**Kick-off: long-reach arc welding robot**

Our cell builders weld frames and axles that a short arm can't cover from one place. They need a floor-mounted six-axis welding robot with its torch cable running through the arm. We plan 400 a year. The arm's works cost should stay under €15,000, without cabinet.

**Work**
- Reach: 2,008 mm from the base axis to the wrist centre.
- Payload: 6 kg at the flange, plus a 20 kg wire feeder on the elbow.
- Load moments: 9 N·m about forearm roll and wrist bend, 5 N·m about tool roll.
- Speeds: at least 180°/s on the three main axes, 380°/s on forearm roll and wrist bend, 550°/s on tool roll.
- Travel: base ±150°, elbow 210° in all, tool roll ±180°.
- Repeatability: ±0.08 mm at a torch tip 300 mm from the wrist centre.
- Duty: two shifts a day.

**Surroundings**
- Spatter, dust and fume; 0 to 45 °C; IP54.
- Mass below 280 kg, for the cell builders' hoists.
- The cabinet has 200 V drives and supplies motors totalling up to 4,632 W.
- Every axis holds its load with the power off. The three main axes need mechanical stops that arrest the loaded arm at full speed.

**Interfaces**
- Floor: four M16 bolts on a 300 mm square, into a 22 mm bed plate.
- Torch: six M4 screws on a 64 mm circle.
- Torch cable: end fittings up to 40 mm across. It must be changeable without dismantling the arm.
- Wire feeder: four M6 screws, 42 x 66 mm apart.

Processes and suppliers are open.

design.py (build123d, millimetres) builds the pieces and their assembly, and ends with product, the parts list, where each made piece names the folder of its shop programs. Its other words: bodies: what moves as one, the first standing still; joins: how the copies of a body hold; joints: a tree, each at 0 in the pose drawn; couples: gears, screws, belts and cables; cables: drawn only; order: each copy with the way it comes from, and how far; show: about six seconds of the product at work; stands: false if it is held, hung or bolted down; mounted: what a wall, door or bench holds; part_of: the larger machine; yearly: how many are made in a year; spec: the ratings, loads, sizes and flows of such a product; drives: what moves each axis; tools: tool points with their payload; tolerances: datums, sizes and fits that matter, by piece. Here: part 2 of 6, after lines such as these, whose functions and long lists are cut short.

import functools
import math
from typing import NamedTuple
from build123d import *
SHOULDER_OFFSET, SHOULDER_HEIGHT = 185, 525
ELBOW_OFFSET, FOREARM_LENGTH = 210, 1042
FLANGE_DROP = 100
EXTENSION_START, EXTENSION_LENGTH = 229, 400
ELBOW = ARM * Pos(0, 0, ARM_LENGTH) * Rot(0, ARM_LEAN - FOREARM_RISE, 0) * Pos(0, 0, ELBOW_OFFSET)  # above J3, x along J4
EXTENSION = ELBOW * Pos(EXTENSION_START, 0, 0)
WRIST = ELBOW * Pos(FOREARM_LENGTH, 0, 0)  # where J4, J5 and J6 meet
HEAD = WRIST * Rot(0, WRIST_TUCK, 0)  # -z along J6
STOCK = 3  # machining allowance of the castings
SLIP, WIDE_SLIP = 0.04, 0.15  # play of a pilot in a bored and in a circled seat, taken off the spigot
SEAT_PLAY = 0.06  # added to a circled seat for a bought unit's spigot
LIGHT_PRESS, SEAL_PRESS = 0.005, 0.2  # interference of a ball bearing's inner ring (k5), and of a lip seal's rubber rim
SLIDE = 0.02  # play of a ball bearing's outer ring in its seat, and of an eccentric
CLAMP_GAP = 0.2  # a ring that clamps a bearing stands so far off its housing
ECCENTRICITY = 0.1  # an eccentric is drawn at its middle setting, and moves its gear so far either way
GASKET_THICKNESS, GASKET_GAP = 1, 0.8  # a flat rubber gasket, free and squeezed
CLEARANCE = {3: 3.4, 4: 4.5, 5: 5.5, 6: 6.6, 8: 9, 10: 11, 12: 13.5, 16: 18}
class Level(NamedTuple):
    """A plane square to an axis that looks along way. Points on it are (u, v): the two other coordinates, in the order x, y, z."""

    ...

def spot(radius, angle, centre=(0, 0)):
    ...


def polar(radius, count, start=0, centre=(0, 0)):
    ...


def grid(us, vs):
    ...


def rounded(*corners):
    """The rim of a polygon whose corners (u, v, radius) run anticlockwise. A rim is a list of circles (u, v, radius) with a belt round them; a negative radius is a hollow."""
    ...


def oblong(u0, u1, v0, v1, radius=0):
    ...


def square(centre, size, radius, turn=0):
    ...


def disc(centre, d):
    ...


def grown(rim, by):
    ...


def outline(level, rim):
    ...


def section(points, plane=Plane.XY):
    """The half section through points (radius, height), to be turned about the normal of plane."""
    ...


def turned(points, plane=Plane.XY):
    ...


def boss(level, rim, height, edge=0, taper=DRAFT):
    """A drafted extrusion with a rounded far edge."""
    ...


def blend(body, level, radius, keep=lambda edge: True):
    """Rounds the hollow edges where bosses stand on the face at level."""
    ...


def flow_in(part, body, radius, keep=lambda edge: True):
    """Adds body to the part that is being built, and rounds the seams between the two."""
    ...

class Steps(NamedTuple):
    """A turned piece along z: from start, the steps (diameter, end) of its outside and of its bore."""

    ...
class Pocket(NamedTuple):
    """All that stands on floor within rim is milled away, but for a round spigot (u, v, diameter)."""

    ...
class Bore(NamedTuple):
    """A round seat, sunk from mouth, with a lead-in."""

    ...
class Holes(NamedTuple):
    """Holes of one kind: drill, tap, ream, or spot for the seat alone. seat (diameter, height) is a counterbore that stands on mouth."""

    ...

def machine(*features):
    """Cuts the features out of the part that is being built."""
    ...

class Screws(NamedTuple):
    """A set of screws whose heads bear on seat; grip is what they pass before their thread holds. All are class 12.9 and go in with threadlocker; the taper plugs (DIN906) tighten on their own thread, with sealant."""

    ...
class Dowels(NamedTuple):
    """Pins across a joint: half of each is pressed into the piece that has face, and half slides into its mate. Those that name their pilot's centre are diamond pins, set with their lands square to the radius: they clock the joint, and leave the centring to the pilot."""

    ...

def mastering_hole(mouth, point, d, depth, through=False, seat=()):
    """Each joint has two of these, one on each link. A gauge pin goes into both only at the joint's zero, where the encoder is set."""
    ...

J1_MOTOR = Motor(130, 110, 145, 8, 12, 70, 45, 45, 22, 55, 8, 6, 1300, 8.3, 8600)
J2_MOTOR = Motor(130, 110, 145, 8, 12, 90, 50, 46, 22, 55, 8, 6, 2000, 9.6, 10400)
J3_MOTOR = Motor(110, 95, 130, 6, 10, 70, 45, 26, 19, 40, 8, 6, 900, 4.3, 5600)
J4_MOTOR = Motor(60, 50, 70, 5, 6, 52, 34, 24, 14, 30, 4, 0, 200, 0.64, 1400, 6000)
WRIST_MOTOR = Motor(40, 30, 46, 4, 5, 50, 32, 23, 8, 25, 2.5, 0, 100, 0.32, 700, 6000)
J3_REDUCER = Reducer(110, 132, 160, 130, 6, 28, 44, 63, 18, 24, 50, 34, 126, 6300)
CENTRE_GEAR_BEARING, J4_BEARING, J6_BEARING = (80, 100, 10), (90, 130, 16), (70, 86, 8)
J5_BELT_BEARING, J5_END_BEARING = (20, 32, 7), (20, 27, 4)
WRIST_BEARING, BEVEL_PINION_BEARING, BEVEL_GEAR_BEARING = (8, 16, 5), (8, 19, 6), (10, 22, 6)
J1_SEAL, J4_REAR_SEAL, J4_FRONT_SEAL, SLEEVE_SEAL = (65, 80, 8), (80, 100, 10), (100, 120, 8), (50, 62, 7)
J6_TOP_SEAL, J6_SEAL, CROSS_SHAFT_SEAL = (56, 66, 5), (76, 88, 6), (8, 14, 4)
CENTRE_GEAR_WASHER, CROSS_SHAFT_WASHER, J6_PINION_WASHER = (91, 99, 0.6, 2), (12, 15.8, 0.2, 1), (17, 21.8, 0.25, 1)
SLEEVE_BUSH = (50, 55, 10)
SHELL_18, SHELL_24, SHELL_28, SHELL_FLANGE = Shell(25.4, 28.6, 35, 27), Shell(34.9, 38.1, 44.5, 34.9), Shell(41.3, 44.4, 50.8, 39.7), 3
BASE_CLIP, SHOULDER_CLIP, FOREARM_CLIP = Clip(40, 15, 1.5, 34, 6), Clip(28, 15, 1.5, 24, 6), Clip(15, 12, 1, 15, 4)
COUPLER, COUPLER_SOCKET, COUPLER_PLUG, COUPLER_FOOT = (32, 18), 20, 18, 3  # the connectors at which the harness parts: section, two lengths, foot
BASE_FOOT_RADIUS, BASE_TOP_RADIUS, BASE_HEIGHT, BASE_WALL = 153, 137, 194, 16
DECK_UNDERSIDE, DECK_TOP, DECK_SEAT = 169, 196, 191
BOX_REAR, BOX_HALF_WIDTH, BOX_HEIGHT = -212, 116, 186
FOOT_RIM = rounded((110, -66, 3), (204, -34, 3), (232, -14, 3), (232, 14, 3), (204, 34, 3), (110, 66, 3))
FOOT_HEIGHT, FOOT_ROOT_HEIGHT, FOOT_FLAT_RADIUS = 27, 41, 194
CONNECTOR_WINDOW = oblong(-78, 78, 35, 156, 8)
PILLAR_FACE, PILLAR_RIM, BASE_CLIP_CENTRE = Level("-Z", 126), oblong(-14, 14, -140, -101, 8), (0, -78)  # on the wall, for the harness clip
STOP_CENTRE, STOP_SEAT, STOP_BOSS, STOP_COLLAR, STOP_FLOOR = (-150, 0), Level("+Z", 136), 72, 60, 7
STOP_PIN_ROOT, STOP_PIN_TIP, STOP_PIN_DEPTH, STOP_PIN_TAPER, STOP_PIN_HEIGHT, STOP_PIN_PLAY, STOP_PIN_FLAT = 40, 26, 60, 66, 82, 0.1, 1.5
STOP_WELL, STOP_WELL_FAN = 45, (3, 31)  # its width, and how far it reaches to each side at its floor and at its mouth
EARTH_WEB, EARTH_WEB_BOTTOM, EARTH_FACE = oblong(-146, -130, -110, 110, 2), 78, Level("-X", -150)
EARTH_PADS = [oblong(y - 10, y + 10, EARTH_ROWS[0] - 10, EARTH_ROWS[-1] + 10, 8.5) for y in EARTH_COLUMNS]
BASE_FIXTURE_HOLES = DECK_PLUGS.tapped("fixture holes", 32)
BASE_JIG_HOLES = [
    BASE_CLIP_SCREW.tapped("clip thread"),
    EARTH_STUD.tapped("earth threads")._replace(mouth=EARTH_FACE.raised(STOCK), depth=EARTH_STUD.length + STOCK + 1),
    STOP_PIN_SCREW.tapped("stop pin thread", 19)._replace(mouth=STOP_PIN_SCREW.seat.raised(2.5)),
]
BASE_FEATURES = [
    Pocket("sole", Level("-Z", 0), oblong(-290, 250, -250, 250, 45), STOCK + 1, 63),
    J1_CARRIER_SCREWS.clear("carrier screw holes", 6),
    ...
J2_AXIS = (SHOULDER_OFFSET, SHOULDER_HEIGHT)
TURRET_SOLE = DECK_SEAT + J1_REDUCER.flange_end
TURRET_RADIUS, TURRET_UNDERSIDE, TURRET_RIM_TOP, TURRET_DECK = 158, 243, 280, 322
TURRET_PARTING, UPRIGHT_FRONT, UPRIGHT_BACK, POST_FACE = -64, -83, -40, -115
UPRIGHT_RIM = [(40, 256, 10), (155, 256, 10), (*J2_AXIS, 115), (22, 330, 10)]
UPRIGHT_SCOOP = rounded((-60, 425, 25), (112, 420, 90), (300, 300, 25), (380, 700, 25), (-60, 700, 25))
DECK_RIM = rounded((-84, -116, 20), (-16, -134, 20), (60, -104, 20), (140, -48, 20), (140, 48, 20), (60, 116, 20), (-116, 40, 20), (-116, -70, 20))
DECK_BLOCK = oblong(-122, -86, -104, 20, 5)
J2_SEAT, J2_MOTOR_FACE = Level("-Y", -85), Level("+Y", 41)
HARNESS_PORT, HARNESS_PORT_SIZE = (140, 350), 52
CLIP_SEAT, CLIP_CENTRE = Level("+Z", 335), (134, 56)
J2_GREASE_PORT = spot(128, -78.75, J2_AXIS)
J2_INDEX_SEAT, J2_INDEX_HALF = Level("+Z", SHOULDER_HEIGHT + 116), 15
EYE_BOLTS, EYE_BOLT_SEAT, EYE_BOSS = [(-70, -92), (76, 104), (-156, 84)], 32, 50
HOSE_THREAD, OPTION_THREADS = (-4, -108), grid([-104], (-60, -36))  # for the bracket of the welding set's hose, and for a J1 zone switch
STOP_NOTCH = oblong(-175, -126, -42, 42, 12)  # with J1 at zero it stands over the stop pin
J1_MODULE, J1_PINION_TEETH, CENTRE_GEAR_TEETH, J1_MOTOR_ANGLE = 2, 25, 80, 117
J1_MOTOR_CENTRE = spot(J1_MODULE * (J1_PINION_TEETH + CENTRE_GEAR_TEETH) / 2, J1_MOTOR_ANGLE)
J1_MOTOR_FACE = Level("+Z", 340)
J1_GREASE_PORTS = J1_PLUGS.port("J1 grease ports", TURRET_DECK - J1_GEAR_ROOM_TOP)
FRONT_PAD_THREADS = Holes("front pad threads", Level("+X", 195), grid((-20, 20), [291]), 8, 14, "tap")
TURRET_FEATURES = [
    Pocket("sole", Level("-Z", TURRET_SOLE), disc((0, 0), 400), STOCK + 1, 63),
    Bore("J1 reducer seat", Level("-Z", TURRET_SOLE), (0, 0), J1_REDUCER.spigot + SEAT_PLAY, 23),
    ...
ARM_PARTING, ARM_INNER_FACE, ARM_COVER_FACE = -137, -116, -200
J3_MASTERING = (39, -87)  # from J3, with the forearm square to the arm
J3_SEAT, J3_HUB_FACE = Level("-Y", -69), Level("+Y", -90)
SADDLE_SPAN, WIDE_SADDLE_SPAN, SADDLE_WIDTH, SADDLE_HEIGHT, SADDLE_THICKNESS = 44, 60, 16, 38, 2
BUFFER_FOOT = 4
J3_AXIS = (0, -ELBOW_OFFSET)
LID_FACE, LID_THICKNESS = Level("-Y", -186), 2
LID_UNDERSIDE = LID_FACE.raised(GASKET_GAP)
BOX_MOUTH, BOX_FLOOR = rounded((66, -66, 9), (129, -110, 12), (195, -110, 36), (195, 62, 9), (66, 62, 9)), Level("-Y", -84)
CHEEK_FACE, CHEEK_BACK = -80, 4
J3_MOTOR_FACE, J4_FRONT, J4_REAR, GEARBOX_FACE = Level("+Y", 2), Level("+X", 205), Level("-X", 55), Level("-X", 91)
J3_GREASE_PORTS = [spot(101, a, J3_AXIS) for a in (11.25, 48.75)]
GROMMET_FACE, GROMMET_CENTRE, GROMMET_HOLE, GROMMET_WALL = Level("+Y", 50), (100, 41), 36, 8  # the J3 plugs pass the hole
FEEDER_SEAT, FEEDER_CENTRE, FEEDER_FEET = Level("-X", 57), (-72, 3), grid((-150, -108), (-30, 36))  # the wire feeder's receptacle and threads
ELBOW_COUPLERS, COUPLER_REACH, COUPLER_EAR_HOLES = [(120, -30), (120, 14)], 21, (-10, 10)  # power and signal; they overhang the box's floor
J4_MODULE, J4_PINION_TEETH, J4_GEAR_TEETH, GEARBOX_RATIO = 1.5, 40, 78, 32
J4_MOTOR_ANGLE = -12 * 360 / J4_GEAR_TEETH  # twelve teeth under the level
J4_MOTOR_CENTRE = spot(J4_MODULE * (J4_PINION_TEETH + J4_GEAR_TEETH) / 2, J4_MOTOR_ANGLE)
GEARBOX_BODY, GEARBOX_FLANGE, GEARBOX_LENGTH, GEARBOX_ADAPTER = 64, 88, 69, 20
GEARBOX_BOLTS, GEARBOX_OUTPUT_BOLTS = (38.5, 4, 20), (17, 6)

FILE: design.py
# The gearbox sits in an eccentric ring, which is turned hole by hole until the pinion's backlash is set
J4_ECCENTRIC_WIDTH, J4_ECCENTRIC_HOLES = 8, 32
J4_ECCENTRIC_CENTRE, J4_ECCENTRIC_TURN = spot(ECCENTRICITY, J4_MOTOR_ANGLE + 90, J4_MOTOR_CENTRE), J4_MOTOR_ANGLE - 90
J4_ECCENTRIC = Steps(0, [(GEARBOX_FLANGE - SLIDE, J4_ECCENTRIC_WIDTH)], [(GEARBOX_BODY - 2, J4_ECCENTRIC_WIDTH)])
J4_MASTERING = spot(71.5, 30)  # the pin goes in from behind, through a fixture hole
J4_PINION_TURN = J4_MOTOR_ANGLE + 180 - 180 / J4_PINION_TEETH
J4_GEAR_START, J4_BEARING_START, J4_FLANGE_START = 161, 181, 213
J4_BEARING_END, J4_SHAFT_END = J4_BEARING_START + J4_BEARING[2], J4_FLANGE_START + 3 - CLAMP_GAP
PINION_ROOM_END = J4_BEARING_START + 2  # the cored room opens the bearing's shoulder, and leaves no lip over the mesh
J4_SHAFT_BORE, J4_PILOT = 68, 104
J4_SHAFT = Steps(145, [(J4_REAR_SEAL[0], J4_GEAR_START), (J4_MODULE * (J4_GEAR_TEETH + 2), 175), (102, J4_BEARING_START), (J4_BEARING[0], J4_BEARING_END), (J4_BEARING[0] - SLIP, J4_SHAFT_END)], [(J4_SHAFT_BORE, J4_SHAFT_END)])
J4_PINION = Steps(0, [(J4_MODULE * (J4_PINION_TEETH + 2), 16)], [(20, 16)])
J4_COLLAR = Steps(0, [(J4_FRONT_SEAL[0], J4_FLANGE_START - J4_BEARING_END)], [(J4_BEARING[0], J4_FLANGE_START - J4_BEARING_END)])
J4_RETAINER = Steps(0, [(J4_BEARING[1] - WIDE_SLIP, J4_FRONT.at - J4_BEARING_END + CLAMP_GAP), (152, 15)], [(116, 7), (J4_FRONT_SEAL[1], 15)])
LINER_OUTSIDE, LINER_COLLAR, LINER_COLLAR_WIDTH = J4_SHAFT_BORE + 0.1, 70.5, 2  # acetal loses its press in the cold, so its collar is shut in between shaft and flange
J4_LINER = Steps(J4_SHAFT.start - 2, [(LINER_OUTSIDE, J4_SHAFT_END), (LINER_COLLAR, J4_SHAFT_END + LINER_COLLAR_WIDTH), (LINER_OUTSIDE, EXTENSION_START)], [(J4_SHAFT_BORE - 3, EXTENSION_START)])  # the wrist's leads slide on it
SLEEVE_TUBE, SLEEVE_OUTSIDE, SLEEVE_BORE, SLEEVE_START, SLEEVE_LENGTH = 51, 50, 46, 53, 588  # both ends of the tube are turned to size
SLEEVE_REAR_SEAT, SLEEVE_FRONT_SEAT, SLEEVE_LEAD_IN = 22, 30, 3
SLEEVE_PROFILE = [
    (SLEEVE_OUTSIDE / 2 - 1, 0), (SLEEVE_OUTSIDE / 2, SLEEVE_LEAD_IN), (SLEEVE_OUTSIDE / 2, SLEEVE_REAR_SEAT), (SLEEVE_TUBE / 2, SLEEVE_REAR_SEAT + 2),
    (SLEEVE_TUBE / 2, SLEEVE_LENGTH - SLEEVE_FRONT_SEAT - 2), (SLEEVE_OUTSIDE / 2, SLEEVE_LENGTH - SLEEVE_FRONT_SEAT), (SLEEVE_OUTSIDE / 2, SLEEVE_LENGTH - SLEEVE_LEAD_IN), (SLEEVE_OUTSIDE / 2 - 1, SLEEVE_LENGTH),
]
SLEEVE_HOLDER = Steps(0, [(94, 8), (72 - SLIP, 24)], [(SLEEVE_BORE, 6), (SLEEVE_OUTSIDE + 0.1, 24)], 1)

J3_CASE_SCREWS = Screws(ELBOW, J3_SEAT.raised(16), polar(73.5, 16, 0, J3_AXIS), 6, 30, 16)
J3_MOTOR_SCREWS = Screws(ELBOW, J3_MOTOR_FACE.raised(J3_MOTOR.flange), polar(J3_MOTOR.bolt_circle / 2, 4, 45, J3_AXIS), 6, 20, J3_MOTOR.flange)
J3_GEAR_SCREW = Screws(ELBOW, Level("-Y", -50), [J3_AXIS], 6, 25, 12)
LID_SCREWS = Screws(ELBOW, LID_UNDERSIDE.raised(LID_THICKNESS), [(65, 60), (194, 60), (65, -29), (194, -64), (150, -110)], 6, 12, GASKET_GAP + LID_THICKNESS)
LID_SADDLE, LID_WIDE_SADDLE = ((117, 33), 47), ((105, -69), -33)  # centre, angle
LID_SADDLE_SCREWS = Screws(ELBOW, LID_SCREWS.seat, polar(SADDLE_SPAN / 2, 2, LID_SADDLE[1], LID_SADDLE[0]) + polar(WIDE_SADDLE_SPAN / 2, 2, LID_WIDE_SADDLE[1], LID_WIDE_SADDLE[0]), 4, 8, LID_THICKNESS)
GEARBOX_SCREWS = Screws(ELBOW, GEARBOX_FACE.raised(6), polar(*GEARBOX_BOLTS, J4_MOTOR_CENTRE), 5, 25, 6 + J4_ECCENTRIC_WIDTH)
J4_MOTOR_SCREWS = Screws(ELBOW, GEARBOX_FACE.raised(GEARBOX_ADAPTER + J4_MOTOR.flange), polar(J4_MOTOR.bolt_circle / 2, 4, 45, J4_MOTOR_CENTRE), 5, 12, J4_MOTOR.flange)
J4_PINION_SCREWS = Screws(ELBOW, Level("+X", J4_GEAR_START + 9), polar(*GEARBOX_OUTPUT_BOLTS, J4_PINION_TURN, J4_MOTOR_CENTRE), 5, 16, 10)
J4_RETAINER_SCREWS = Screws(ELBOW, J4_FRONT.raised(3), polar(70.5, 12, 15), 4, 12, 3)
J4_FLANGE_SCREWS = Screws(ELBOW, Level("+X", EXTENSION_START + 3), polar(39.5, 12, 15), 5, 25, EXTENSION_START - J4_FLANGE_START)
SLEEVE_HOLDER_SCREWS = Screws(ELBOW, J4_REAR.raised(8), polar(42, 4), 4, 16, 8)
FEEDER_SCREWS = Screws(ELBOW, FEEDER_SEAT.raised(SHELL_FLANGE), SHELL_18.holes(FEEDER_CENTRE), 3, 8, SHELL_FLANGE)
ELBOW_COUPLER_SCREWS = Screws(ELBOW, BOX_FLOOR.raised(COUPLER_FOOT), [(x + COUPLER_REACH, z + side) for x, z in ELBOW_COUPLERS for side in COUPLER_EAR_HOLES], 4, 10, COUPLER_FOOT)
ELBOW_PLUGS = Screws(ELBOW, Level("-Y", CHEEK_FACE + 1.5), J3_GREASE_PORTS, 8, 8, 0, "DIN906")
J4_FILLER_PLUG = Screws(ELBOW, Level("+Y", 74), [(169, 20)], 8, 8, 0, "DIN906")
J4_DRAIN_PLUG = Screws(ELBOW, Level("+Y", 99), [(160, J4_MOTOR_CENTRE[1])], 8, 8, 0, "DIN906")
BOX_PLUGS = Screws(ELBOW, J4_REAR, [spot(71.5, a) for a in (150, 210)], 8, 8, 0, "DIN906")  # they close the fixture holes
J3_CASE_DOWEL = Dowels(ELBOW, J3_SEAT, [spot(73.5, 191.25, J3_AXIS)], 6, 16, J3_AXIS)
J4_DOWEL = Dowels(ELBOW, Level("+X", J4_SHAFT_END), [(39.5, 0)], 5, 12)
BUFFER_SCREW = Screws(ELBOW, Level("-Z", -134 - BUFFER_FOOT), [(156, -140)], 6, 16, BUFFER_FOOT)

ELBOW_FIXTURE_HOLES = [  # under the J4 retainer, and on through the box's back wall
    Holes("fixture holes", J4_FRONT.raised(3), [spot(71.5, a) for a in (0, 30, 150, 210)], 6.6, 77, through=True),
    BOX_PLUGS.tapped("fixture holes", 22)._replace(mouth=BOX_PLUGS.seat.raised(5)),
]
ELBOW_FEATURES = [
    Pocket("lid face", LID_FACE, oblong(15, 245, -160, 120, 30), STOCK + 1, 50),
    LID_SCREWS.tapped("lid threads"),
    Bore("room for the J3 flange", Level("-Y", CHEEK_FACE), J3_AXIS, J3_REDUCER.flange + 2, J3_SEAT.at - CHEEK_FACE),
    Bore("J3 reducer seat", J3_SEAT, J3_AXIS, J3_REDUCER.spigot + SEAT_PLAY, 20),
    J3_CASE_SCREWS.tapped("J3 case threads"),
    J3_CASE_DOWEL.seats("J3 dowel hole"),
    *ELBOW_PLUGS.port("grease ports", 36, (16, 4)),
    mastering_hole(Level("-Y", CHEEK_FACE - 7), (J3_MASTERING[0], J3_MASTERING[1] - ELBOW_OFFSET), 6, 12),
    Holes("hole in the buffer block", Level("-Y", -166), [(160, -131)], 3, 5),
    Pocket("J3 motor face", J3_MOTOR_FACE, square(J3_AXIS, J3_MOTOR.frame + 8, 11), 4, 20),
    Bore("J3 motor pilot", J3_MOTOR_FACE, J3_AXIS, J3_MOTOR.pilot, 36),
    J3_MOTOR_SCREWS.tapped("J3 motor threads"),
    Holes("grommet", GROMMET_FACE, [GROMMET_CENTRE], GROMMET_HOLE, 0, "spot", seat=(GROMMET_HOLE + 10, 4)),
    Bore("grommet hole", GROMMET_FACE, GROMMET_CENTRE, GROMMET_HOLE, GROMMET_WALL + 3, 0),
    *J4_FILLER_PLUG.port("J4 filler", 20, (16, 7)),
    *J4_DRAIN_PLUG.port("J4 drain", 17, (16, 3)),
    Pocket("J4 face", J4_FRONT, disc((0, 0), 166), 7, 20),
    Pocket("scoop in the cheek", J4_FRONT.raised(-1), [(-72, -76, 7), (-44, -88, 7)], 7, 10),
    Bore("J4 bearing seat", J4_FRONT, (0, 0), J4_BEARING[1] + SEAT_PLAY, J4_FRONT.at - J4_BEARING_START),
    Bore("gear room", Level("+X", J4_BEARING_START), (0, 0), 123, 24, 0),
    Bore("J4 seal seat", Level("+X", 157), (0, 0), J4_REAR_SEAL[1], J4_REAR_SEAL[2]),
    Bore("shaft passage", Level("+X", 147), (0, 0), 84, 20, 0),  # it runs out into the wiring room
    J4_RETAINER_SCREWS.tapped("retainer threads"),
    Pocket("sleeve holder face", J4_REAR, disc((0, 0), 98), 6, 10),
    Bore("sleeve holder seat", J4_REAR, (0, 0), 72, 18),
    Pocket("gearbox face", GEARBOX_FACE, disc(J4_MOTOR_CENTRE, GEARBOX_FLANGE + 4), 42, 10),
    Bore("eccentric seat", GEARBOX_FACE, J4_ECCENTRIC_CENTRE, GEARBOX_FLANGE, J4_ECCENTRIC_WIDTH),
    Bore("gearbox passage", GEARBOX_FACE.raised(-J4_ECCENTRIC_WIDTH), J4_MOTOR_CENTRE, GEARBOX_BODY + 1, 16, 0),
    SLEEVE_HOLDER_SCREWS.tapped("sleeve holder threads"),
    Holes("wire feeder threads", FEEDER_SEAT, FEEDER_FEET, 6, 12, "tap", seat=(14, 4)),
    Pocket("feeder receptacle seat", FEEDER_SEAT, square(FEEDER_CENTRE, SHELL_18.flange + 5, 6), 6, 10),
    Bore("feeder receptacle hole", FEEDER_SEAT, FEEDER_CENTRE, SHELL_18.body + 0.6, 15, 0),
    FEEDER_SCREWS.tapped("feeder receptacle threads"),
    Pocket("buffer seat", Level("-Y", -120), oblong(116, 198, -163, BUFFER_SCREW.seat.at + BUFFER_SCREW.grip, 9), 48, 16),
]
ELBOW_JIG_HOLES = [GEARBOX_SCREWS.tapped("gearbox threads"), BUFFER_SCREW.tapped("buffer thread"), ELBOW_COUPLER_SCREWS.tapped("connector threads")]

# ---------------------------------------------------------------- Extension

FLANGE_THICKNESS, TUBE_RADIUS, TUBE_WALL, TUBE_FLAT = 15, 63, 6, -56
TUBE_RIDGE, TUBE_SLOPE, TUBE_SHOULDER = 40, 33, 25  # where the flat side bends, by what angle, and how wide the slope is
TUBE_TOP_CORNER = spot(TUBE_SHOULDER, 90 - TUBE_SLOPE, (TUBE_FLAT, TUBE_RIDGE))
TUBE_RIM = [(0, 0, TUBE_RADIUS), *rounded((0, TUBE_RADIUS, 1), (*TUBE_TOP_CORNER, 2), (TUBE_FLAT, TUBE_RIDGE, 4), (TUBE_FLAT, -46, 4), (-15, -61.5, 1))[1:4]]
REAR_FLANGE = rounded((-72, -71, 9), (0, -73, 200), (72, -71, 9), (75, 70, 9), (10, 85, 11), (7, 114, 6), (-75, 112, 6), (-75, -30, 60))
FRONT_FLANGE = rounded((-72, -71, 9), (0, -73, 200), (72, -71, 9), (75, 72, 9), (6, 88, 60), (-75, 86, 9), (-75, -25, 60))
CORNER_BOLTS, BACK_BOLT, EAR_BOLTS, DOWEL = [(-61, -59), (61, -59), (61, 59)], (-58, 73), [(-64, 101), (-14, 101)], (0, -65)
DOWEL_SIZE, DOWEL_LENGTH = 6, 16
EAR_HEIGHT = 26
TUBE_WINDOW = oblong(52, 348, -20, 32, 14)
SHELF, SHELF_THICKNESS, SHELF_ENDS = Level("-Y", -36), 7, (190, 290)  # under the window, for the clip and the connector of the wrist's leads
FOREARM_CLIP_CENTRE, FOREARM_COUPLER = (200, 2), (260, 6)
TUBE_COVER_START, TUBE_COVER_LENGTH, TUBE_COVER_THICKNESS, TUBE_COVER_EDGE, TUBE_COVER_LEG = 28, 344, 1.5, -41, 22
TUBE_COVER_STATIONS = (40, 200, 360)
SLOPE = Pos(0, TUBE_FLAT, TUBE_RIDGE) * Rot(-TUBE_SLOPE, 0, 0)  # its y = 0 is the tube's slope

REAR_BOLTS = Screws(EXTENSION, Level("+X", FLANGE_THICKNESS), CORNER_BOLTS, 10, 30, FLANGE_THICKNESS)
REAR_EAR_BOLTS = Screws(EXTENSION, Level("-X", -10), EAR_BOLTS, 8, 35, 10)
FRONT_BOLTS = Screws(EXTENSION, Level("+X", EXTENSION_LENGTH + FLANGE_THICKNESS), CORNER_BOLTS, 10, 30, FLANGE_THICKNESS)
FRONT_BACK_BOLT = Screws(EXTENSION, Level("-X", EXTENSION_LENGTH - FLANGE_THICKNESS), [BACK_BOLT], 10, 30, FLANGE_THICKNESS)
TUBE_COVER_SCREWS = Screws(EXTENSION, Level("-Y", TUBE_FLAT - TUBE_COVER_THICKNESS), grid(TUBE_COVER_STATIONS, [-32]), 4, 8, TUBE_COVER_THICKNESS)
SLOPE_SCREWS = Screws(EXTENSION * SLOPE, Level("-Y", -TUBE_COVER_THICKNESS), grid(TUBE_COVER_STATIONS, [15]), 4, 8, TUBE_COVER_THICKNESS)
FOREARM_CLIP_SCREW = Screws(EXTENSION, SHELF.raised(FOREARM_CLIP.thickness), [spot(FOREARM_CLIP.reach, 90, FOREARM_CLIP_CENTRE)], FOREARM_CLIP.screw, 8, FOREARM_CLIP.thickness)
FOREARM_COUPLER_SCREWS = Screws(EXTENSION, SHELF.raised(COUPLER_FOOT), polar(COUPLER_REACH, 2, 90, (FOREARM_COUPLER[0] - COUPLER_SOCKET / 2, FOREARM_COUPLER[1])), 4, 10, COUPLER_FOOT)
J4_PLATE_THICKNESS = EXTENSION_START - J4_FLANGE_START
INDEX_PLATE = oblong(-16, -1, -33, 50, 1)
INDEX_PLATE_SCREWS = Screws(EXTENSION, Level("-Y", -77), grid([-8], (-20, 43)), 4, 10, 2)


def bolt_seat(name, way, x, bolt, toward):
    """A notch, milled from the side, that gives a flange bolt's head a flat seat at x."""
    up, across = bolt if way[1] == "Y" else bolt[::-1]
    return Pocket(name, Level(way, up - math.copysign(10, up)), oblong(*sorted((x, x + 16 * toward)), *sorted((across - math.copysign(14, across), across + math.copysign(24, across))), 5.5), 34, 10)

EXTENSION_FEATURES = [
    Pocket("cover face", Level("-Y", TUBE_FLAT), oblong(24, 376, -58, 52, 9), 4, 16),
    TUBE_COVER_SCREWS.tapped("cover threads", 9),
    FOREARM_CLIP_SCREW.tapped("clip thread", SHELF_THICKNESS),
    FOREARM_COUPLER_SCREWS.tapped("connector threads", SHELF_THICKNESS),
    *[Pocket("datum flat", Level("-Z", -71.5), oblong(x - 14, x + 14, -2, 26, 5.5), 3, 10) for x in (FLANGE_THICKNESS / 2, EXTENSION_LENGTH - FLANGE_THICKNESS / 2)],
    *[bolt_seat("rear bolt seat", "+Z" if bolt[1] > 0 else "-Z", FLANGE_THICKNESS, bolt, 1) for bolt in CORNER_BOLTS],
    bolt_seat("front bolt seat", "-Y", EXTENSION_LENGTH - FLANGE_THICKNESS, BACK_BOLT, -1),
    Pocket("rear face", Level("-X", 0), oblong(-115, 115, -115, 150, 30), 6, 50),
    Bore("rear pilot", Level("-X", 0), (0, 0), J4_PILOT, 20),
    REAR_BOLTS.clear_from_behind("rear bolt holes"),
    REAR_EAR_BOLTS.tapped("ear threads", EAR_HEIGHT),
    Holes("rear dowel hole", Level("-X", 0), [DOWEL], DOWEL_SIZE, 9, "ream"),
    Pocket("front face", Level("+X", EXTENSION_LENGTH), oblong(-115, 115, -115, 125, 30), 6, 50),
    Bore("front pilot", Level("+X", EXTENSION_LENGTH), (0, 0), J4_PILOT, 20),
    FRONT_BOLTS.tapped("front bolt threads", FLANGE_THICKNESS + 2),
    FRONT_BACK_BOLT.clear_from_behind("back bolt hole"),
    Holes("front dowel hole", Level("+X", EXTENSION_LENGTH), [DOWEL], DOWEL_SIZE, 8, "ream"),
]
SLOPE_FEATURES = [Pocket("cover slope", Level("-Y", 0), oblong(24, 376, -14, 40, 9), 4, 16), SLOPE_SCREWS.tapped("slope threads", 9)]
J4_PLATE_FEATURES = [
    Pocket("front face", Level("+X", 0), oblong(-110, 110, -110, 150, 15), 4, 20, (0, 0, J4_PILOT - WIDE_SLIP)),
    Bore("lead passage", Level("+X", 3), (0, 0), J4_SHAFT_BORE + 0.5, J4_PLATE_THICKNESS + 1),
    Holes("shaft screw holes", Level("+X", 3), J4_FLANGE_SCREWS.points, CLEARANCE[5], J4_PLATE_THICKNESS, through=True),
    REAR_BOLTS.tapped("bolt threads", J4_PLATE_THICKNESS),
    Holes("dowel hole", Level("+X", 0), [DOWEL], DOWEL_SIZE, 8, "ream"),
    Bore("shaft seat", Level("-X", -J4_PLATE_THICKNESS), (0, 0), J4_BEARING[0], 3),
    Bore("room for the liner collar", Level("-X", 3 - J4_PLATE_THICKNESS), (0, 0), LINER_COLLAR + 0.5, LINER_COLLAR_WIDTH + CLAMP_GAP, 0),
    J4_DOWEL.holes("shaft dowel hole")._replace(mouth=Level("-X", 3 - J4_PLATE_THICKNESS)),
    mastering_hole(Level("-X", -J4_PLATE_THICKNESS), J4_MASTERING, 5, 8),
    REAR_EAR_BOLTS.clear("ear bolt holes", J4_PLATE_THICKNESS - REAR_EAR_BOLTS.grip),
    INDEX_PLATE_SCREWS.tapped("index plate threads"),
]

# ---------------------------------------------------------------- Wrist arm

WRIST_ROOT = EXTENSION_START + EXTENSION_LENGTH - FOREARM_LENGTH
BEAM_INSIDE, BEAM_FACE, BEAM_WALL, J5_SEAM = -82, -111, 6, -88
BEAM_RIM = [(-396, 36, 9), (-325, -33, -60), (0, 0, 49), (-252, 69, 60), (-396, 121, 9)]
WRIST_COVER_FACE = BEAM_FACE - GASKET_GAP
COVER_FACE = Level("-Y", WRIST_COVER_FACE)
CROWN_RIM, CROWN_HEIGHT, COVER_SKIRT, COVER_WALL = [(-380, 52, 7), (-319, -15, -60), (0, 0, 32), (-256, 50, 60), (-380, 106, 7)], 25, 7, 4
HUMP_RIM, HUMP_END = rounded((-409, 46, 12), (-285, 46, 30), (-236, 62, 12), (-236, 133, 14), (-409, 135, 12)), 37
# A hatch in the hump's end gives the hand to the encoder plugs and to the leads' service loops, on which each motor draws out of its window
HATCH_FACE, HATCH_RIM, HATCH_OPENING, HATCH_THICKNESS, HATCH_WALL = Level("+Y", 38), oblong(-391, -265, 55, 126, 7), oblong(-382, -274, 67, 114, 10), 2, 8
DUCT_RIM = rounded((-408, -27, 0), (-306, -27, 45), (-254, 50, 0), (-408, 50, 0))  # it runs up into the hump
NOSE_PAD = rounded((-90, -32, 2), (-42, -50, 2), (-38, -38, 2), (-90, -20, 2))
ROOT_RADIUS, ROOT_BORE, ROOT_SLANT = 58, 51, 38
BUSH_SEAT = Level("-X", WRIST_ROOT - 4 + SLEEVE_SEAL[2])
LEAD_PASSAGE, LEAD_PASSAGE_DEPTH = [(*spot(42, angle), 8) for angle in (100, 124)], 34  # a slot that takes the motors' plugs
# Sealing compound closes this passage round the leads; it is not drawn
MOTOR_DECK, MOTOR_PLATE_THICKNESS = Level("-Y", -105), 4
J5_MOTOR_CENTRE, J6_MOTOR_CENTRE, MOTOR_EAR = (-300, 82), (-362, 99), (31, 12)
MOTOR_PLATE = [(-16, -16, 5), (16, -16, 5), (MOTOR_EAR[0], MOTOR_EAR[1], 6), (16, 16, 5), (-16, 16, 5), (-MOTOR_EAR[0], -MOTOR_EAR[1], 6)]
BELT_PITCH, BELT_WIDTH, BELT_BACK, PULLEY_WIDTH = 3, 6, 1.3, 8  # 3GT
J5_BELT_LINE, J6_BELT_LINE = -116.5, -126
J5_PULLEY_TEETH, J6_PULLEY_TEETH = (28, 40), (20, 60)  # at J6's peak its belt pulls 75 N, on nearly ten teeth
# Flat strain wave unit, size 20, as sold (90 x 19, bore 20, 17 N m rated and 39 N m peak): its circular spline stands on the beam, its outer ring carries the head
WAVE_RATIO, WAVE_CASE, WAVE_OUTPUT, WAVE_LENGTH, WAVE_RING_WIDTH, WAVE_BORE, WAVE_GENERATOR_WIDTH = 50, 69, 90, 19, 14, 20, 6.5
WAVE_SEAT, WAVE_OUTPUT_BOLTS = -101, (42, 12, 15)
WAVE_FACE = WAVE_SEAT + WAVE_LENGTH
WAVE_ROOM, BELT_BEARING_SEAT = WAVE_FACE - WAVE_RING_WIDTH - 0.5, Level("+Y", WAVE_SEAT - 1)
J5_MASTERING = (-101, -70)  # y on the beam and on the head, both on top; the gauge has two pins

WRIST_COVER_SCREWS = Screws(WRIST, COVER_FACE.raised(COVER_SKIRT), [(-396, 36), (-260, 19), (-123, -15), (44, -12), (24, 38), (-88, 74), (-222, 117), (-396, 121)], 5, 16, COVER_SKIRT + GASKET_GAP)
WAVE_CASE_SCREWS = Screws(WRIST, Level("-Y", WAVE_SEAT - 5), polar(30.7, 12, 15), 3, 12, 5)
HATCH_SCREWS = Screws(WRIST, HATCH_FACE.raised(GASKET_GAP + HATCH_THICKNESS), grid((-378, -328, -278), (62, 119)), 4, 10, GASKET_GAP + HATCH_THICKNESS)
MOTOR_PLATE_SCREWS = Screws(WRIST, MOTOR_DECK.raised(MOTOR_PLATE_THICKNESS), [(x + s * MOTOR_EAR[0], z + s * MOTOR_EAR[1]) for x, z in (J5_MOTOR_CENTRE, J6_MOTOR_CENTRE) for s in (-1, 1)], 4, 10, MOTOR_PLATE_THICKNESS)
WRIST_MOTOR_SCREWS = Screws(WRIST, MOTOR_DECK.flipped().raised(WRIST_MOTOR.flange), [p for c in (J5_MOTOR_CENTRE, J6_MOTOR_CENTRE) for p in polar(WRIST_MOTOR.bolt_circle / 2, 2, 45, c)], 4, 10, WRIST_MOTOR.flange)

BEAM_PLUGS = Screws(WRIST, Level("+Y", BEAM_INSIDE), [(-232, 36), (-216, 88), (-86, 4), (-86, 52)], 6, 6, 0, "DIN906")  # they close the fixture holes

WRIST_ARM_FIXTURE_HOLES = BEAM_PLUGS.tapped("fixture holes", 7)
BEAM_MASTERING_HOLE = mastering_hole(Level("+Z", 55), (0, J5_MASTERING[0]), 4, 8)._replace(in_jig=True)
WRIST_ARM_FEATURES = [
    Pocket("cover face", Level("-Y", BEAM_FACE), oblong(-450, 100, -100, 180, 30), STOCK + 1, 50),
    *[Pocket("motor plate seat", MOTOR_DECK, [(x + u, z + v, r + 1.5) for u, v, r in MOTOR_PLATE], 7, 8) for x, z in (J5_MOTOR_CENTRE, J6_MOTOR_CENTRE)],
    WRIST_COVER_SCREWS.tapped("cover threads"),
    MOTOR_PLATE_SCREWS.tapped("motor plate threads", 9),
    WAVE_CASE_SCREWS.clear("reducer screw holes", 5),
    bolt_seat("bolt seat", "-Y", WRIST_ROOT + FLANGE_THICKNESS, CORNER_BOLTS[0], 1),
    Pocket("J5 face", Level("+Y", J5_SEAM), disc((0, 0), 136), 8, 20),
    Bore("room for the outer ring", Level("+Y", J5_SEAM), (0, 0), WAVE_OUTPUT + 2, J5_SEAM - WAVE_ROOM, 0),
    Bore("J5 reducer seat", Level("+Y", WAVE_ROOM), (0, 0), WAVE_CASE, WAVE_ROOM - WAVE_SEAT),
    Bore("room for the wave generator", Level("+Y", WAVE_SEAT), (0, 0), 52, WAVE_SEAT - BELT_BEARING_SEAT.at, 0),
    Bore("input bearing seat", BELT_BEARING_SEAT, (0, 0), J5_BELT_BEARING[1] + SLIDE, J5_BELT_BEARING[2] + 0.3),
    Bore("input passage", BELT_BEARING_SEAT, (0, 0), 28, BELT_BEARING_SEAT.at - BEAM_FACE, 0),
    *[bolt_seat("bolt seat", "+Y", WRIST_ROOT + FLANGE_THICKNESS, bolt, 1) for bolt in CORNER_BOLTS[1:]],
    Pocket("hatch face", HATCH_FACE, grown(HATCH_RIM, 2), STOCK + 1, 16),
    HATCH_SCREWS.tapped("hatch threads", HATCH_WALL + 3),
    Pocket("spigot end", Level("-X", WRIST_ROOT - 4), disc((0, 0), 140), 4, 20),
    Pocket("flange face", Level("-X", WRIST_ROOT), oblong(-110, 105, -100, 115, 15), 8, 20, (0, 0, J4_PILOT - WIDE_SLIP)),
    Bore("sleeve seal seat", Level("-X", WRIST_ROOT - 4), (0, 0), SLEEVE_SEAL[1], SLEEVE_SEAL[2]),
    Bore("sleeve bush seat", BUSH_SEAT, (0, 0), *SLEEVE_BUSH[1:]),
    Pocket("lead passage", Level("-X", WRIST_ROOT - 4 + LEAD_PASSAGE_DEPTH), LEAD_PASSAGE, LEAD_PASSAGE_DEPTH, 12),
    Holes("bolt holes", Level("-X", WRIST_ROOT), CORNER_BOLTS, CLEARANCE[10], FLANGE_THICKNESS, through=True),
    Holes("back bolt thread", Level("-X", WRIST_ROOT), [BACK_BOLT], 10, 18, "tap"),
    Holes("dowel hole", Level("-X", WRIST_ROOT), [DOWEL], DOWEL_SIZE, 9, "ream"),
]
WRIST_COVER_FEATURES = [
    Pocket("sealing face", Level("+Y", WRIST_COVER_FACE), oblong(-450, 100, -100, 180, 30), STOCK + 1, 50),
    WRIST_COVER_SCREWS.clear_from_behind("screw holes"),
    Holes("screws", WRIST_COVER_SCREWS.seat, WRIST_COVER_SCREWS.points, CLEARANCE[5], 0, "spot", seat=(15, CROWN_HEIGHT - COVER_SKIRT + 1)),
]

# ---------------------------------------------------------------- Wrist head

HEAD_BARREL, HEAD_RADIUS, HEAD_OUTER, HEAD_INNER, HEAD_TOP, HEAD_SEAM, HEAD_BOTTOM = 56, 58, -87, -40, -35, -53, -74
HEAD_EARS = [(28, 48), (-28, 48)]
HEAD_RIM = [(-40, -76, 4), (0, 19, 100), (40, -76, 4), (56, -56, -12), (0, 0, HEAD_RADIUS), (*HEAD_EARS[0], 7), (0, 0, HEAD_RADIUS), (*HEAD_EARS[1], 7), (0, 0, HEAD_RADIUS), (-56, -56, -12)]
J6_MODULE, J6_PINION_TEETH, J6_GEAR_TEETH, BEVEL_TEETH, BEVEL_FACE = 0.8, 18, 124, (18, 36), 5
J6_PINION_CENTRE = (0, -J6_MODULE * (J6_PINION_TEETH + J6_GEAR_TEETH) / 2)
FLANGE = HEAD * Rot(0, 0, 180 / J6_GEAR_TEETH)  # a tooth gap toward the pinion
J6_BEARING_TOP, J6_GEAR_TOP, TOOL_BORE = -62, -44, 50
J6_BEARING_BOTTOM = J6_BEARING_TOP - J6_BEARING[2]
PINION_BEARINGS, BEVEL_SEAT, BEVEL_BORES, BEVEL_ROOM = (-59, -33), -21, (6, 10), 48  # the first two are undersides
BEVEL_SPACER_START = PINION_BEARINGS[1] + BEVEL_GEAR_BEARING[2]
# The bevel gears' backlash is set by the spacer under the gear, which is faced to suit, and by the shim behind the pinion
BEVEL_SPACER = Steps(BEVEL_SPACER_START, [(13.5, BEVEL_SEAT)], [(BEVEL_BORES[1] + 0.1, BEVEL_SEAT)], 0.2)
BEVEL_SHIM = (6.1, 10, 0.5)
# The J6 bearing sits in an eccentric ring, which is turned by its notches until the spur gears' backlash is set, and clamped with the bearing
J6_ECCENTRIC_SEAT, J6_ECCENTRIC_TOP = 91, J6_BEARING_TOP + 1.5
J6_ECCENTRIC = Steps(HEAD_BOTTOM + CLAMP_GAP, [(J6_ECCENTRIC_SEAT - SLIDE, J6_ECCENTRIC_TOP)], [(81, J6_ECCENTRIC_TOP)], 0.3)
J6_MASTERING = spot(48, 195)
J6_SHAFT = Steps(-76, [(J6_BEARING[0] - SLIP, J6_BEARING_BOTTOM), (J6_BEARING[0], J6_BEARING_TOP), (76, HEAD_SEAM + 1), (J6_MODULE * (J6_GEAR_TEETH + 2), J6_GEAR_TOP), (J6_TOP_SEAL[0], HEAD_TOP - 1)], [(TOOL_BORE, HEAD_TOP - 1)])
JOURNAL, UPPER_JOURNAL, J5_JOURNAL = WRIST_BEARING[0] + LIGHT_PRESS, BEVEL_GEAR_BEARING[0] + LIGHT_PRESS, J5_BELT_BEARING[0] + 2 * LIGHT_PRESS
J6_PINION = Steps(PINION_BEARINGS[0], [(JOURNAL, PINION_BEARINGS[0] + 5), (10, HEAD_SEAM + 1), (J6_MODULE * (J6_PINION_TEETH + 2), J6_GEAR_TOP), (12.2, PINION_BEARINGS[1]), (UPPER_JOURNAL, BEVEL_SPACER_START), (BEVEL_BORES[1] - 0.02, -7)], edge=0.3)
# The J5 input shaft and the bearing carrier count outward from the reducer's seat, as the reducer does
J5_PULLEY_SEAT, J5_INPUT_END, J5_INPUT_START = 22, WAVE_SEAT - J5_BELT_LINE + PULLEY_WIDTH / 2 + 0.5, -WAVE_GENERATOR_WIDTH - J5_END_BEARING[2]
REAR_WASHER_SEAT = J5_INPUT_END - WRIST_BEARING[2] - CROSS_SHAFT_WASHER[3]
REAR_SEAL_SEAT = REAR_WASHER_SEAT - CROSS_SHAFT_SEAL[2] - 0.5
J5_INPUT = Steps(J5_INPUT_START, [(J5_JOURNAL, WAVE_SEAT - BELT_BEARING_SEAT.at + J5_BELT_BEARING[2]), (J5_PULLEY_SEAT, J5_INPUT_END)], [(12, REAR_SEAL_SEAT), (CROSS_SHAFT_SEAL[1], REAR_WASHER_SEAT), (WRIST_BEARING[1] + SLIDE, J5_INPUT_END)], 0.3)
CARRIER_PLATE, FRONT_BEARING_SEAT = 3, J5_INPUT_START - 1.5
J5_GREASE_PORTS = polar(21, 6)  # through the carrier's plate, between the bevel gears' room and the inside of the flexspline
FRONT_BEARING_FACE, CARRIER_END = FRONT_BEARING_SEAT - BEVEL_PINION_BEARING[2], -WAVE_GENERATOR_WIDTH - 0.5
BEARING_CARRIER = Steps(
    -WAVE_LENGTH - CARRIER_PLATE,
    [(WAVE_OUTPUT - SLIDE, -WAVE_LENGTH), (36, CARRIER_END)],
    [(22, FRONT_BEARING_FACE), (BEVEL_PINION_BEARING[1] + SLIDE, FRONT_BEARING_SEAT), (16, J5_INPUT_START - 0.7), (24, J5_INPUT_START), (J5_END_BEARING[1] + SLIDE, CARRIER_END)],
    0.2,
)
CROSS_SHAFT_END, CROSS_SHAFT_SHOULDER, SHAFT_FLAT = -71, WAVE_SEAT - FRONT_BEARING_FACE, 0.5
CROSS_SHAFT = Steps(0, [(BEVEL_BORES[0] - 0.02, CROSS_SHAFT_END - CROSS_SHAFT_SHOULDER), (JOURNAL, CROSS_SHAFT_END - J6_BELT_LINE + PULLEY_WIDTH / 2)], edge=0.3)
BEVEL_SET_SCREWS = (-79, -16)  # y on the cross shaft, z on the pinion shaft
KEYS = {  # shaft, start along it, length, size
    "Bevel pinion key": (BEVEL_BORES[0], 1, 10, 2),
    "J6 pulley key": (WRIST_BEARING[0], 50, 8, 2),
    "Bevel gear key": (BEVEL_BORES[1], -20, 12, 3),
    "Wave generator key": (WAVE_BORE, -6, 6, 2),
}
HEAD_DOWELS = Dowels(HEAD, Level("-Z", HEAD_SEAM), grid((-38, 38), [-45]), 4, 10)  # a round and a diamond pin line up the pinion's two bearings
WRIST_RING = Steps(-88, [(110, HEAD_BOTTOM - CLAMP_GAP), (J6_BEARING[1] - SLIP, J6_BEARING_BOTTOM)], [(J6_SEAL[1], -82), (81, J6_BEARING_BOTTOM)])
TOOL_FLANGE = Steps(-FLANGE_DROP, [(76, 2 - FLANGE_DROP), (108, -89), (J6_SEAL[0], J6_BEARING_BOTTOM)], [(TOOL_BORE, J6_SHAFT.start - CLAMP_GAP), (J6_BEARING[0], J6_BEARING_BOTTOM)])
HEAD_CAP = Steps(0, [(BEVEL_ROOM - SLIP, 2), (68, 6), (48, 9)], [], 1)
HEAD_CAP_RECESS = (42, 6.5)

HEAD_SCREWS = Screws(HEAD, Level("+Y", HEAD_INNER - 4), [p for p in polar(*WAVE_OUTPUT_BOLTS) if p[1] > -20], 3, 45, HEAD_INNER - 4 - WAVE_FACE)
HEAD_CAP_SCREWS = Screws(HEAD, Level("+Y", HEAD_INNER + 4), [spot(29.5, 90 + a) for a in (-100, 0, 100)], 3, 10, 4)
J6_HOUSING_SCREWS = Screws(HEAD, Level("-Z", HEAD_BOTTOM + 4.5), [(-21, -73), (21, -73), (-30, -58), (30, -58), *HEAD_EARS], 4, 25, HEAD_SEAM - HEAD_BOTTOM - 4.5)
WRIST_RING_SCREWS = Screws(HEAD, Level("-Z", -84.5), polar(49.5, 6), 3, 16, HEAD_BOTTOM + 84.5)
TOOL_FLANGE_SCREWS = Screws(FLANGE, Level("-Z", -95), polar(30, 6), 4, 25, 95 + J6_SHAFT.start)
TOOL_FLANGE_DOWEL = Dowels(FLANGE, Level("-Z", J6_SHAFT.start), [spot(30, 90)], 4, 10)
# Grease goes in over the bevel gears, where it also reaches the J5 reducer, and out beside the ring gear
WRIST_FILLER_PLUG = Screws(HEAD, Level("-X", -HEAD_BARREL), [(-60, 0)], 6, 6, 0, "DIN906")
WRIST_DRAIN_PLUG = Screws(HEAD, Level("-X", -HEAD_RADIUS), [(0, -47)], 6, 6, 0, "DIN906")

HEAD_FEATURES = [
    Pocket("J5 face", Level("-Y", HEAD_OUTER), disc((0, 0), 170), 8, 50),
    Bore("J5 output seat", Level("-Y", HEAD_OUTER), (0, 0), WAVE_OUTPUT, WAVE_FACE + CARRIER_PLATE - HEAD_OUTER),
    Pocket("cap face", Level("+Y", HEAD_INNER), rounded((-56, -34, 11), (56, -34, 11), (56, 60, 11), (-56, 60, 11)), 8, 20),
    Bore("bevel gear room", Level("+Y", HEAD_INNER), (0, 0), BEVEL_ROOM, HEAD_INNER - WAVE_FACE - CARRIER_PLATE + 1),
    HEAD_SCREWS._replace(grip=HEAD_SCREWS.grip - CARRIER_PLATE).clear("J5 output holes", HEAD_INNER - HEAD_SCREWS.seat.at),
    HEAD_CAP_SCREWS.tapped("cap threads"),
    Pocket("seam", Level("-Z", HEAD_SEAM), oblong(-95, 95, -120, 95, 30), 8, 50),
    Bore("ring gear room", Level("-Z", HEAD_SEAM), (0, 0), 103, J6_GEAR_TOP + 1 - HEAD_SEAM),
    Bore("top seal seat", Level("-Z", J6_GEAR_TOP + 1), (0, 0), J6_TOP_SEAL[1], J6_TOP_SEAL[2]),
    Bore("cable mouth", Level("-Z", J6_GEAR_TOP + 1 + J6_TOP_SEAL[2]), (0, 0), 58, 7, 0),
    Bore("pinion room", Level("-Z", HEAD_SEAM), J6_PINION_CENTRE, 26, J6_GEAR_TOP + 1 - HEAD_SEAM, 0),
    Bore("pinion bearing seat", Level("-Z", J6_GEAR_TOP + 1), J6_PINION_CENTRE, BEVEL_GEAR_BEARING[1] + SLIDE, BEVEL_SPACER_START + J6_PINION_WASHER[3] - J6_GEAR_TOP - 1),
    Holes("pinion shaft passage", Level("-Z", BEVEL_SPACER_START + J6_PINION_WASHER[3]), [J6_PINION_CENTRE], 17, 4, through=True),
    J6_HOUSING_SCREWS.tapped("housing threads"),
    HEAD_DOWELS.seats("dowel holes"),
]
HEAD_JIG_HOLES = [*WRIST_FILLER_PLUG.port("grease filler", 34), WRIST_DRAIN_PLUG.tapped("grease drain", 7), mastering_hole(Level("+Z", HEAD_BARREL), (0, J5_MASTERING[1]), 4, 8)._replace(in_jig=True)]
J6_HOUSING_FEATURES = [
    Bore("eccentric seat", Level("-Z", HEAD_BOTTOM), (ECCENTRICITY, 0), J6_ECCENTRIC_SEAT, J6_ECCENTRIC_TOP - HEAD_BOTTOM),
    Bore("shaft passage", Level("-Z", J6_ECCENTRIC_TOP), (0, 0), 81, HEAD_SEAM - J6_ECCENTRIC_TOP + 0.5, 0),
    J6_HOUSING_SCREWS.clear("screw holes", 4.5),
    WRIST_RING_SCREWS.tapped("ring threads"),
    Bore("pinion bearing seat", Level("+Z", HEAD_SEAM), J6_PINION_CENTRE, WRIST_BEARING[1] + SLIDE, HEAD_SEAM - PINION_BEARINGS[0]),
    Bore("inner ring relief", Level("+Z", PINION_BEARINGS[0]), J6_PINION_CENTRE, 13.5, 1.5, 0),
    HEAD_DOWELS.holes("dowel holes"),
]
TOOL_FLANGE_FEATURES = [
    TOOL_FLANGE_SCREWS.clear("shaft screw holes", FLANGE_DROP - 95),
    Holes("torch threads", Level("-Z", -FLANGE_DROP), polar(32, 6, 30), 4, 8, "tap"),
    Holes("shock sensor threads", Level("-Z", 2 - FLANGE_DROP), polar(48, 6, 30), 4, 9, "tap", True),
    Holes("torch pin hole", Level("-Z", -FLANGE_DROP), [spot(32, 106)], 4, 6, "ream"),
    mastering_hole(Level("-Z", 2 - FLANGE_DROP), J6_MASTERING, 4, 9, True),
]
TOOL_FLANGE_DOWEL_HOLE = TOOL_FLANGE_DOWEL.holes("shaft dowel hole")._replace(in_jig=True)


# ---------------------------------------------------------------- Castings


def about_the_stop(reach, width):
    """A slot's rim that reaches to both sides of the stop pin, the way that the dog runs."""
    return [(STOP_CENTRE[0], STOP_CENTRE[1] + side * reach, width / 2) for side in (-1, 1)]


@functools.cache
def base_skin():
    sole = Level("+Z", -STOCK)
    above_sole = lambda edge: edge.center().Z > 0
    with BuildPart() as foot:
        add(boss(sole, FOOT_RIM, FOOT_ROOT_HEIGHT + 10))
        revolve(section([(0, -10), (250, -10), (250, FOOT_HEIGHT), (FOOT_FLAT_RADIUS, FOOT_HEIGHT), (140, FOOT_ROOT_HEIGHT), (0, FOOT_ROOT_HEIGHT)]), Axis.Z, mode=Mode.INTERSECT)
    with BuildPart() as skin:
        revolve(section([(0, -STOCK), (BASE_FOOT_RADIUS, -STOCK), (BASE_TOP_RADIUS, BASE_HEIGHT), (0, BASE_HEIGHT)]), Axis.Z)
        fillet(skin.edges().sort_by(Axis.Z)[-1], 7)
        flow_in(skin, boss(sole, oblong(BOX_REAR - 6, 0, -BOX_HALF_WIDTH, BOX_HALF_WIDTH, 16), BOX_HEIGHT + STOCK, 8), 6, above_sole)  # connector box
        for angle in (45, -45):
            flow_in(skin, Rot(0, 0, angle) * foot.part, 6, above_sole)
        add([Rot(0, 0, angle) * foot.part for angle in (135, -135)])
        add(boss(Level("+Z", BASE_HEIGHT - 1), disc((0, 0), 206), DECK_TOP + STOCK - BASE_HEIGHT + 1, taper=10))  # deck
        add(boss(sole, oblong(130, 164, -22, 22, 2), 25, 1))  # datum pad
        add(boss(Level("+Z", BOX_HEIGHT - 5), about_the_stop(STOP_WELL_FAN[1], STOP_COLLAR), DECK_TOP - BOX_HEIGHT + 5, 1.5, 3))
        loft([outline(STOP_SEAT, about_the_stop(STOP_WELL_FAN[0], STOP_WELL)), outline(Level("+Z", DECK_TOP + STOCK + 1), about_the_stop(STOP_WELL_FAN[1], STOP_WELL + 4.5))], ruled=True, mode=Mode.SUBTRACT)
        for y in (-60, 60):
            add(boss(Level("+Z", BOX_HEIGHT - 5), oblong(-204, -178, y - 14, y + 14, 3), 12, 1))  # clamp pads
        add(boss(Level("+Z", 150), oblong(-13, 13, -140.5, -126, 3), BASE_HEIGHT - 150 - 0.5, 1))  # drain pad; it runs out into the cone
    return skin.part


@functools.cache
def base_room():
    below = Level("+Z", -STOCK - 1)
    with BuildPart() as room:
        inner = BASE_TOP_RADIUS - BASE_WALL + 2
        revolve(section([(0, below.at), (BASE_FOOT_RADIUS - BASE_WALL, below.at), (inner, DECK_UNDERSIDE), (0, DECK_UNDERSIDE)]), Axis.Z)
        fillet(room.edges().sort_by(Axis.Z)[-1], 12)
        add(boss(below, oblong(BOX_REAR + 18, -40, -98, 98, 14), BOX_HEIGHT - BASE_WALL - below.at, 10))
        roof, plain = Level("-Z", DECK_UNDERSIDE + 3), room.part
        with BuildPart(mode=Mode.PRIVATE) as stop:
            rows = ((STOP_SEAT.at - STOP_PIN_DEPTH - STOP_FLOOR, 4), (STOP_SEAT.at, 4), (roof.at, 20))
            loft([outline(Level("+Z", z), about_the_stop(reach, STOP_BOSS)) for z, reach in rows], ruled=True)
            fillet(stop.faces().sort_by(Axis.Z)[0].edges(), 8)
            flow_in(stop, boss(roof, EARTH_WEB, roof.at - EARTH_WEB_BOTTOM, 1.5), 4, lambda edge: edge.center().Z < roof.at - 0.1)
        add(stop.part, mode=Mode.SUBTRACT)
        fillet(new_edges(plain, stop.part, combined=room.part), 2)
        extrude(outline(Level("-X", BOX_REAR + 24), CONNECTOR_WINDOW), 34)
        extrude(outline(Level("+Z", DECK_UNDERSIDE - 5), disc((0, 0), 62)), 40)  # harness hole
        add(boss(roof, PILLAR_RIM, roof.at - PILLAR_FACE.at, 2), mode=Mode.SUBTRACT)
        add(boss(roof, oblong(BOX_REAR + 10, STOP_CENTRE[0], -28, 28, 2), roof.at - 158), mode=Mode.SUBTRACT)  # the stop pin's boss runs into the wall over the window
        add([boss(EARTH_FACE.raised(-8), grown(pad, -1), 8 + STOCK) for pad in EARTH_PADS], mode=Mode.SUBTRACT)
    return room.part


def make_base():
    with BuildPart() as base:
        add(base_skin())
        add(base_room(), mode=Mode.SUBTRACT)
        machine(BASE_FIXTURE_HOLES, *BASE_JIG_HOLES, *BASE_FEATURES)
    return base.part

@functools.cache
def turret_skin():
    front, back = Level("-Y", TURRET_PARTING), Level("+Y", TURRET_PARTING)
    with BuildPart() as upright:
        add(boss(front, UPRIGHT_RIM, TURRET_PARTING - POST_FACE))
        add(boss(Level("+Y", POST_FACE - 1), UPRIGHT_SCOOP, UPRIGHT_FRONT - POST_FACE + 1, 14, 20), mode=Mode.SUBTRACT)
        fillet(upright.faces().sort_by(Axis.Y)[0].edges(), 4)
        add(boss(Level("-Y", UPRIGHT_FRONT + 2), disc(J2_AXIS, 228), UPRIGHT_FRONT + 2 - J2_SEAT.at + STOCK))  # reducer seat
        add(boss(back, UPRIGHT_RIM, UPRIGHT_BACK - TURRET_PARTING, 5))
        add(boss(front, oblong(SHOULDER_OFFSET - J2_INDEX_HALF - 3, SHOULDER_OFFSET + J2_INDEX_HALF + 3, J2_INDEX_SEAT.at - 8, J2_INDEX_SEAT.at + STOCK, 2), TURRET_PARTING - UPRIGHT_FRONT - 1))  # index pad
        add(boss(Level("+Y", UPRIGHT_BACK - 2), square(J2_AXIS, J2_MOTOR.frame + 5, 14), J2_MOTOR_FACE.at + STOCK - UPRIGHT_BACK + 2))
        blend(upright.part, Level("+Y", UPRIGHT_BACK), 8)
    with BuildPart() as skin:
        revolve(section([(0, TURRET_UNDERSIDE), (TURRET_RADIUS, TURRET_UNDERSIDE), (TURRET_RADIUS, TURRET_RIM_TOP), (110, 302), (0, 302)]), Axis.Z)
        fillet(skin.edges().filter_by(GeomType.CIRCLE).group_by(SortBy.RADIUS)[-1], 8)
        add(boss(Level("+Z", 280), DECK_RIM, TURRET_DECK - 280, 4, 14))
        add(boss(Level("+Z", 278), DECK_BLOCK, TURRET_DECK + 1 - 278, 3))
        add([boss(Level("+Z", 278), disc(place, EYE_BOSS + 2), TURRET_DECK + 1 - 278, 2, 8) for place in (*EYE_BOLTS[:2], HOSE_THREAD)])
        add(boss(Level("+Z", 272), [(*EYE_BOLTS[2], EYE_BOSS / 2 - 2), (-104, 98, EYE_BOSS / 2)], TURRET_DECK + 1 - 272, 2, 3))  # lifting ear
        add(boss(Level("+Z", TURRET_SOLE - STOCK), oblong(110, 166, -52, 52, 8), 56))  # dog seat
        add(boss(Level("+Z", 250), square(J1_MOTOR_CENTRE, J1_MOTOR.frame + 6, 14, J1_MOTOR_ANGLE), J1_MOTOR_FACE.at + STOCK - 250))
        add(boss(Level("-Z", TURRET_UNDERSIDE + 2), disc((0, 0), 256), TURRET_UNDERSIDE + 2 - TURRET_SOLE + STOCK))  # reducer seat
        add(boss(Level("+X", 150), oblong(-30, 30, 271, 308, 3), 45, 1))  # front pad
        add(boss(Level("-Y", -100), oblong(14, 50, 288, 318, 2), 27, 1))  # side pad
        add(boss(Level("+Z", 275), oblong(122, 146, 40, 90, 8), CLIP_SEAT.at - 275, 2))  # clip pad
        add(upright.part)
        extrude(outline(Level("+Z", TURRET_SOLE - STOCK - 1), STOP_NOTCH), TURRET_DECK - TURRET_SOLE + STOCK + 1, mode=Mode.SUBTRACT)
    return skin.part


@functools.cache
def turret_room():
    with BuildPart() as room:
        revolve(section([(0, 230), (98, 230), (98, 260), (87, 260), (87, 285), (46, 285), (46, 295), (31, 295), (31, 330), (0, 330)]), Axis.Z)
        add(turned([(0, 276), (27, 276), (27, 336), (51, 336), (51, 350), (0, 350)], Level("+Z", 0).plane(*J1_MOTOR_CENTRE)))
        add(turned([(0, -95), (87, -95), (87, -67), (72, -67), (72, -57), (44, -57), (51, 53), (0, 53)], Level("+Y", 0).plane(*J2_AXIS)))
        extrude(outline(Level("+Y", POST_FACE - 5), disc(HARNESS_PORT, HARNESS_PORT_SIZE)), UPRIGHT_BACK - POST_FACE + 10)
        add(boss(Level("+Z", TURRET_SOLE - 10), [(118, -80, 12), (140, -70, 12)], 80, 8))  # cores out the upright's foot
        extrude(outline(Level("+Y", -66), [(*spot(60, -78.75, J2_AXIS), 6), (*J2_GREASE_PORT, 6)]), 10)  # grease gallery
    return room.part


def make_turret():
    with BuildPart() as turret:
        add(turret_skin())
        add(turret_room(), mode=Mode.SUBTRACT)
        machine(*TURRET_FEATURES, FRONT_PAD_THREADS, *J1_GREASE_PORTS)
    return turret.part


ARM_CREST = ARM_COVER_FACE - STOCK + 1  # the cover face, as cast
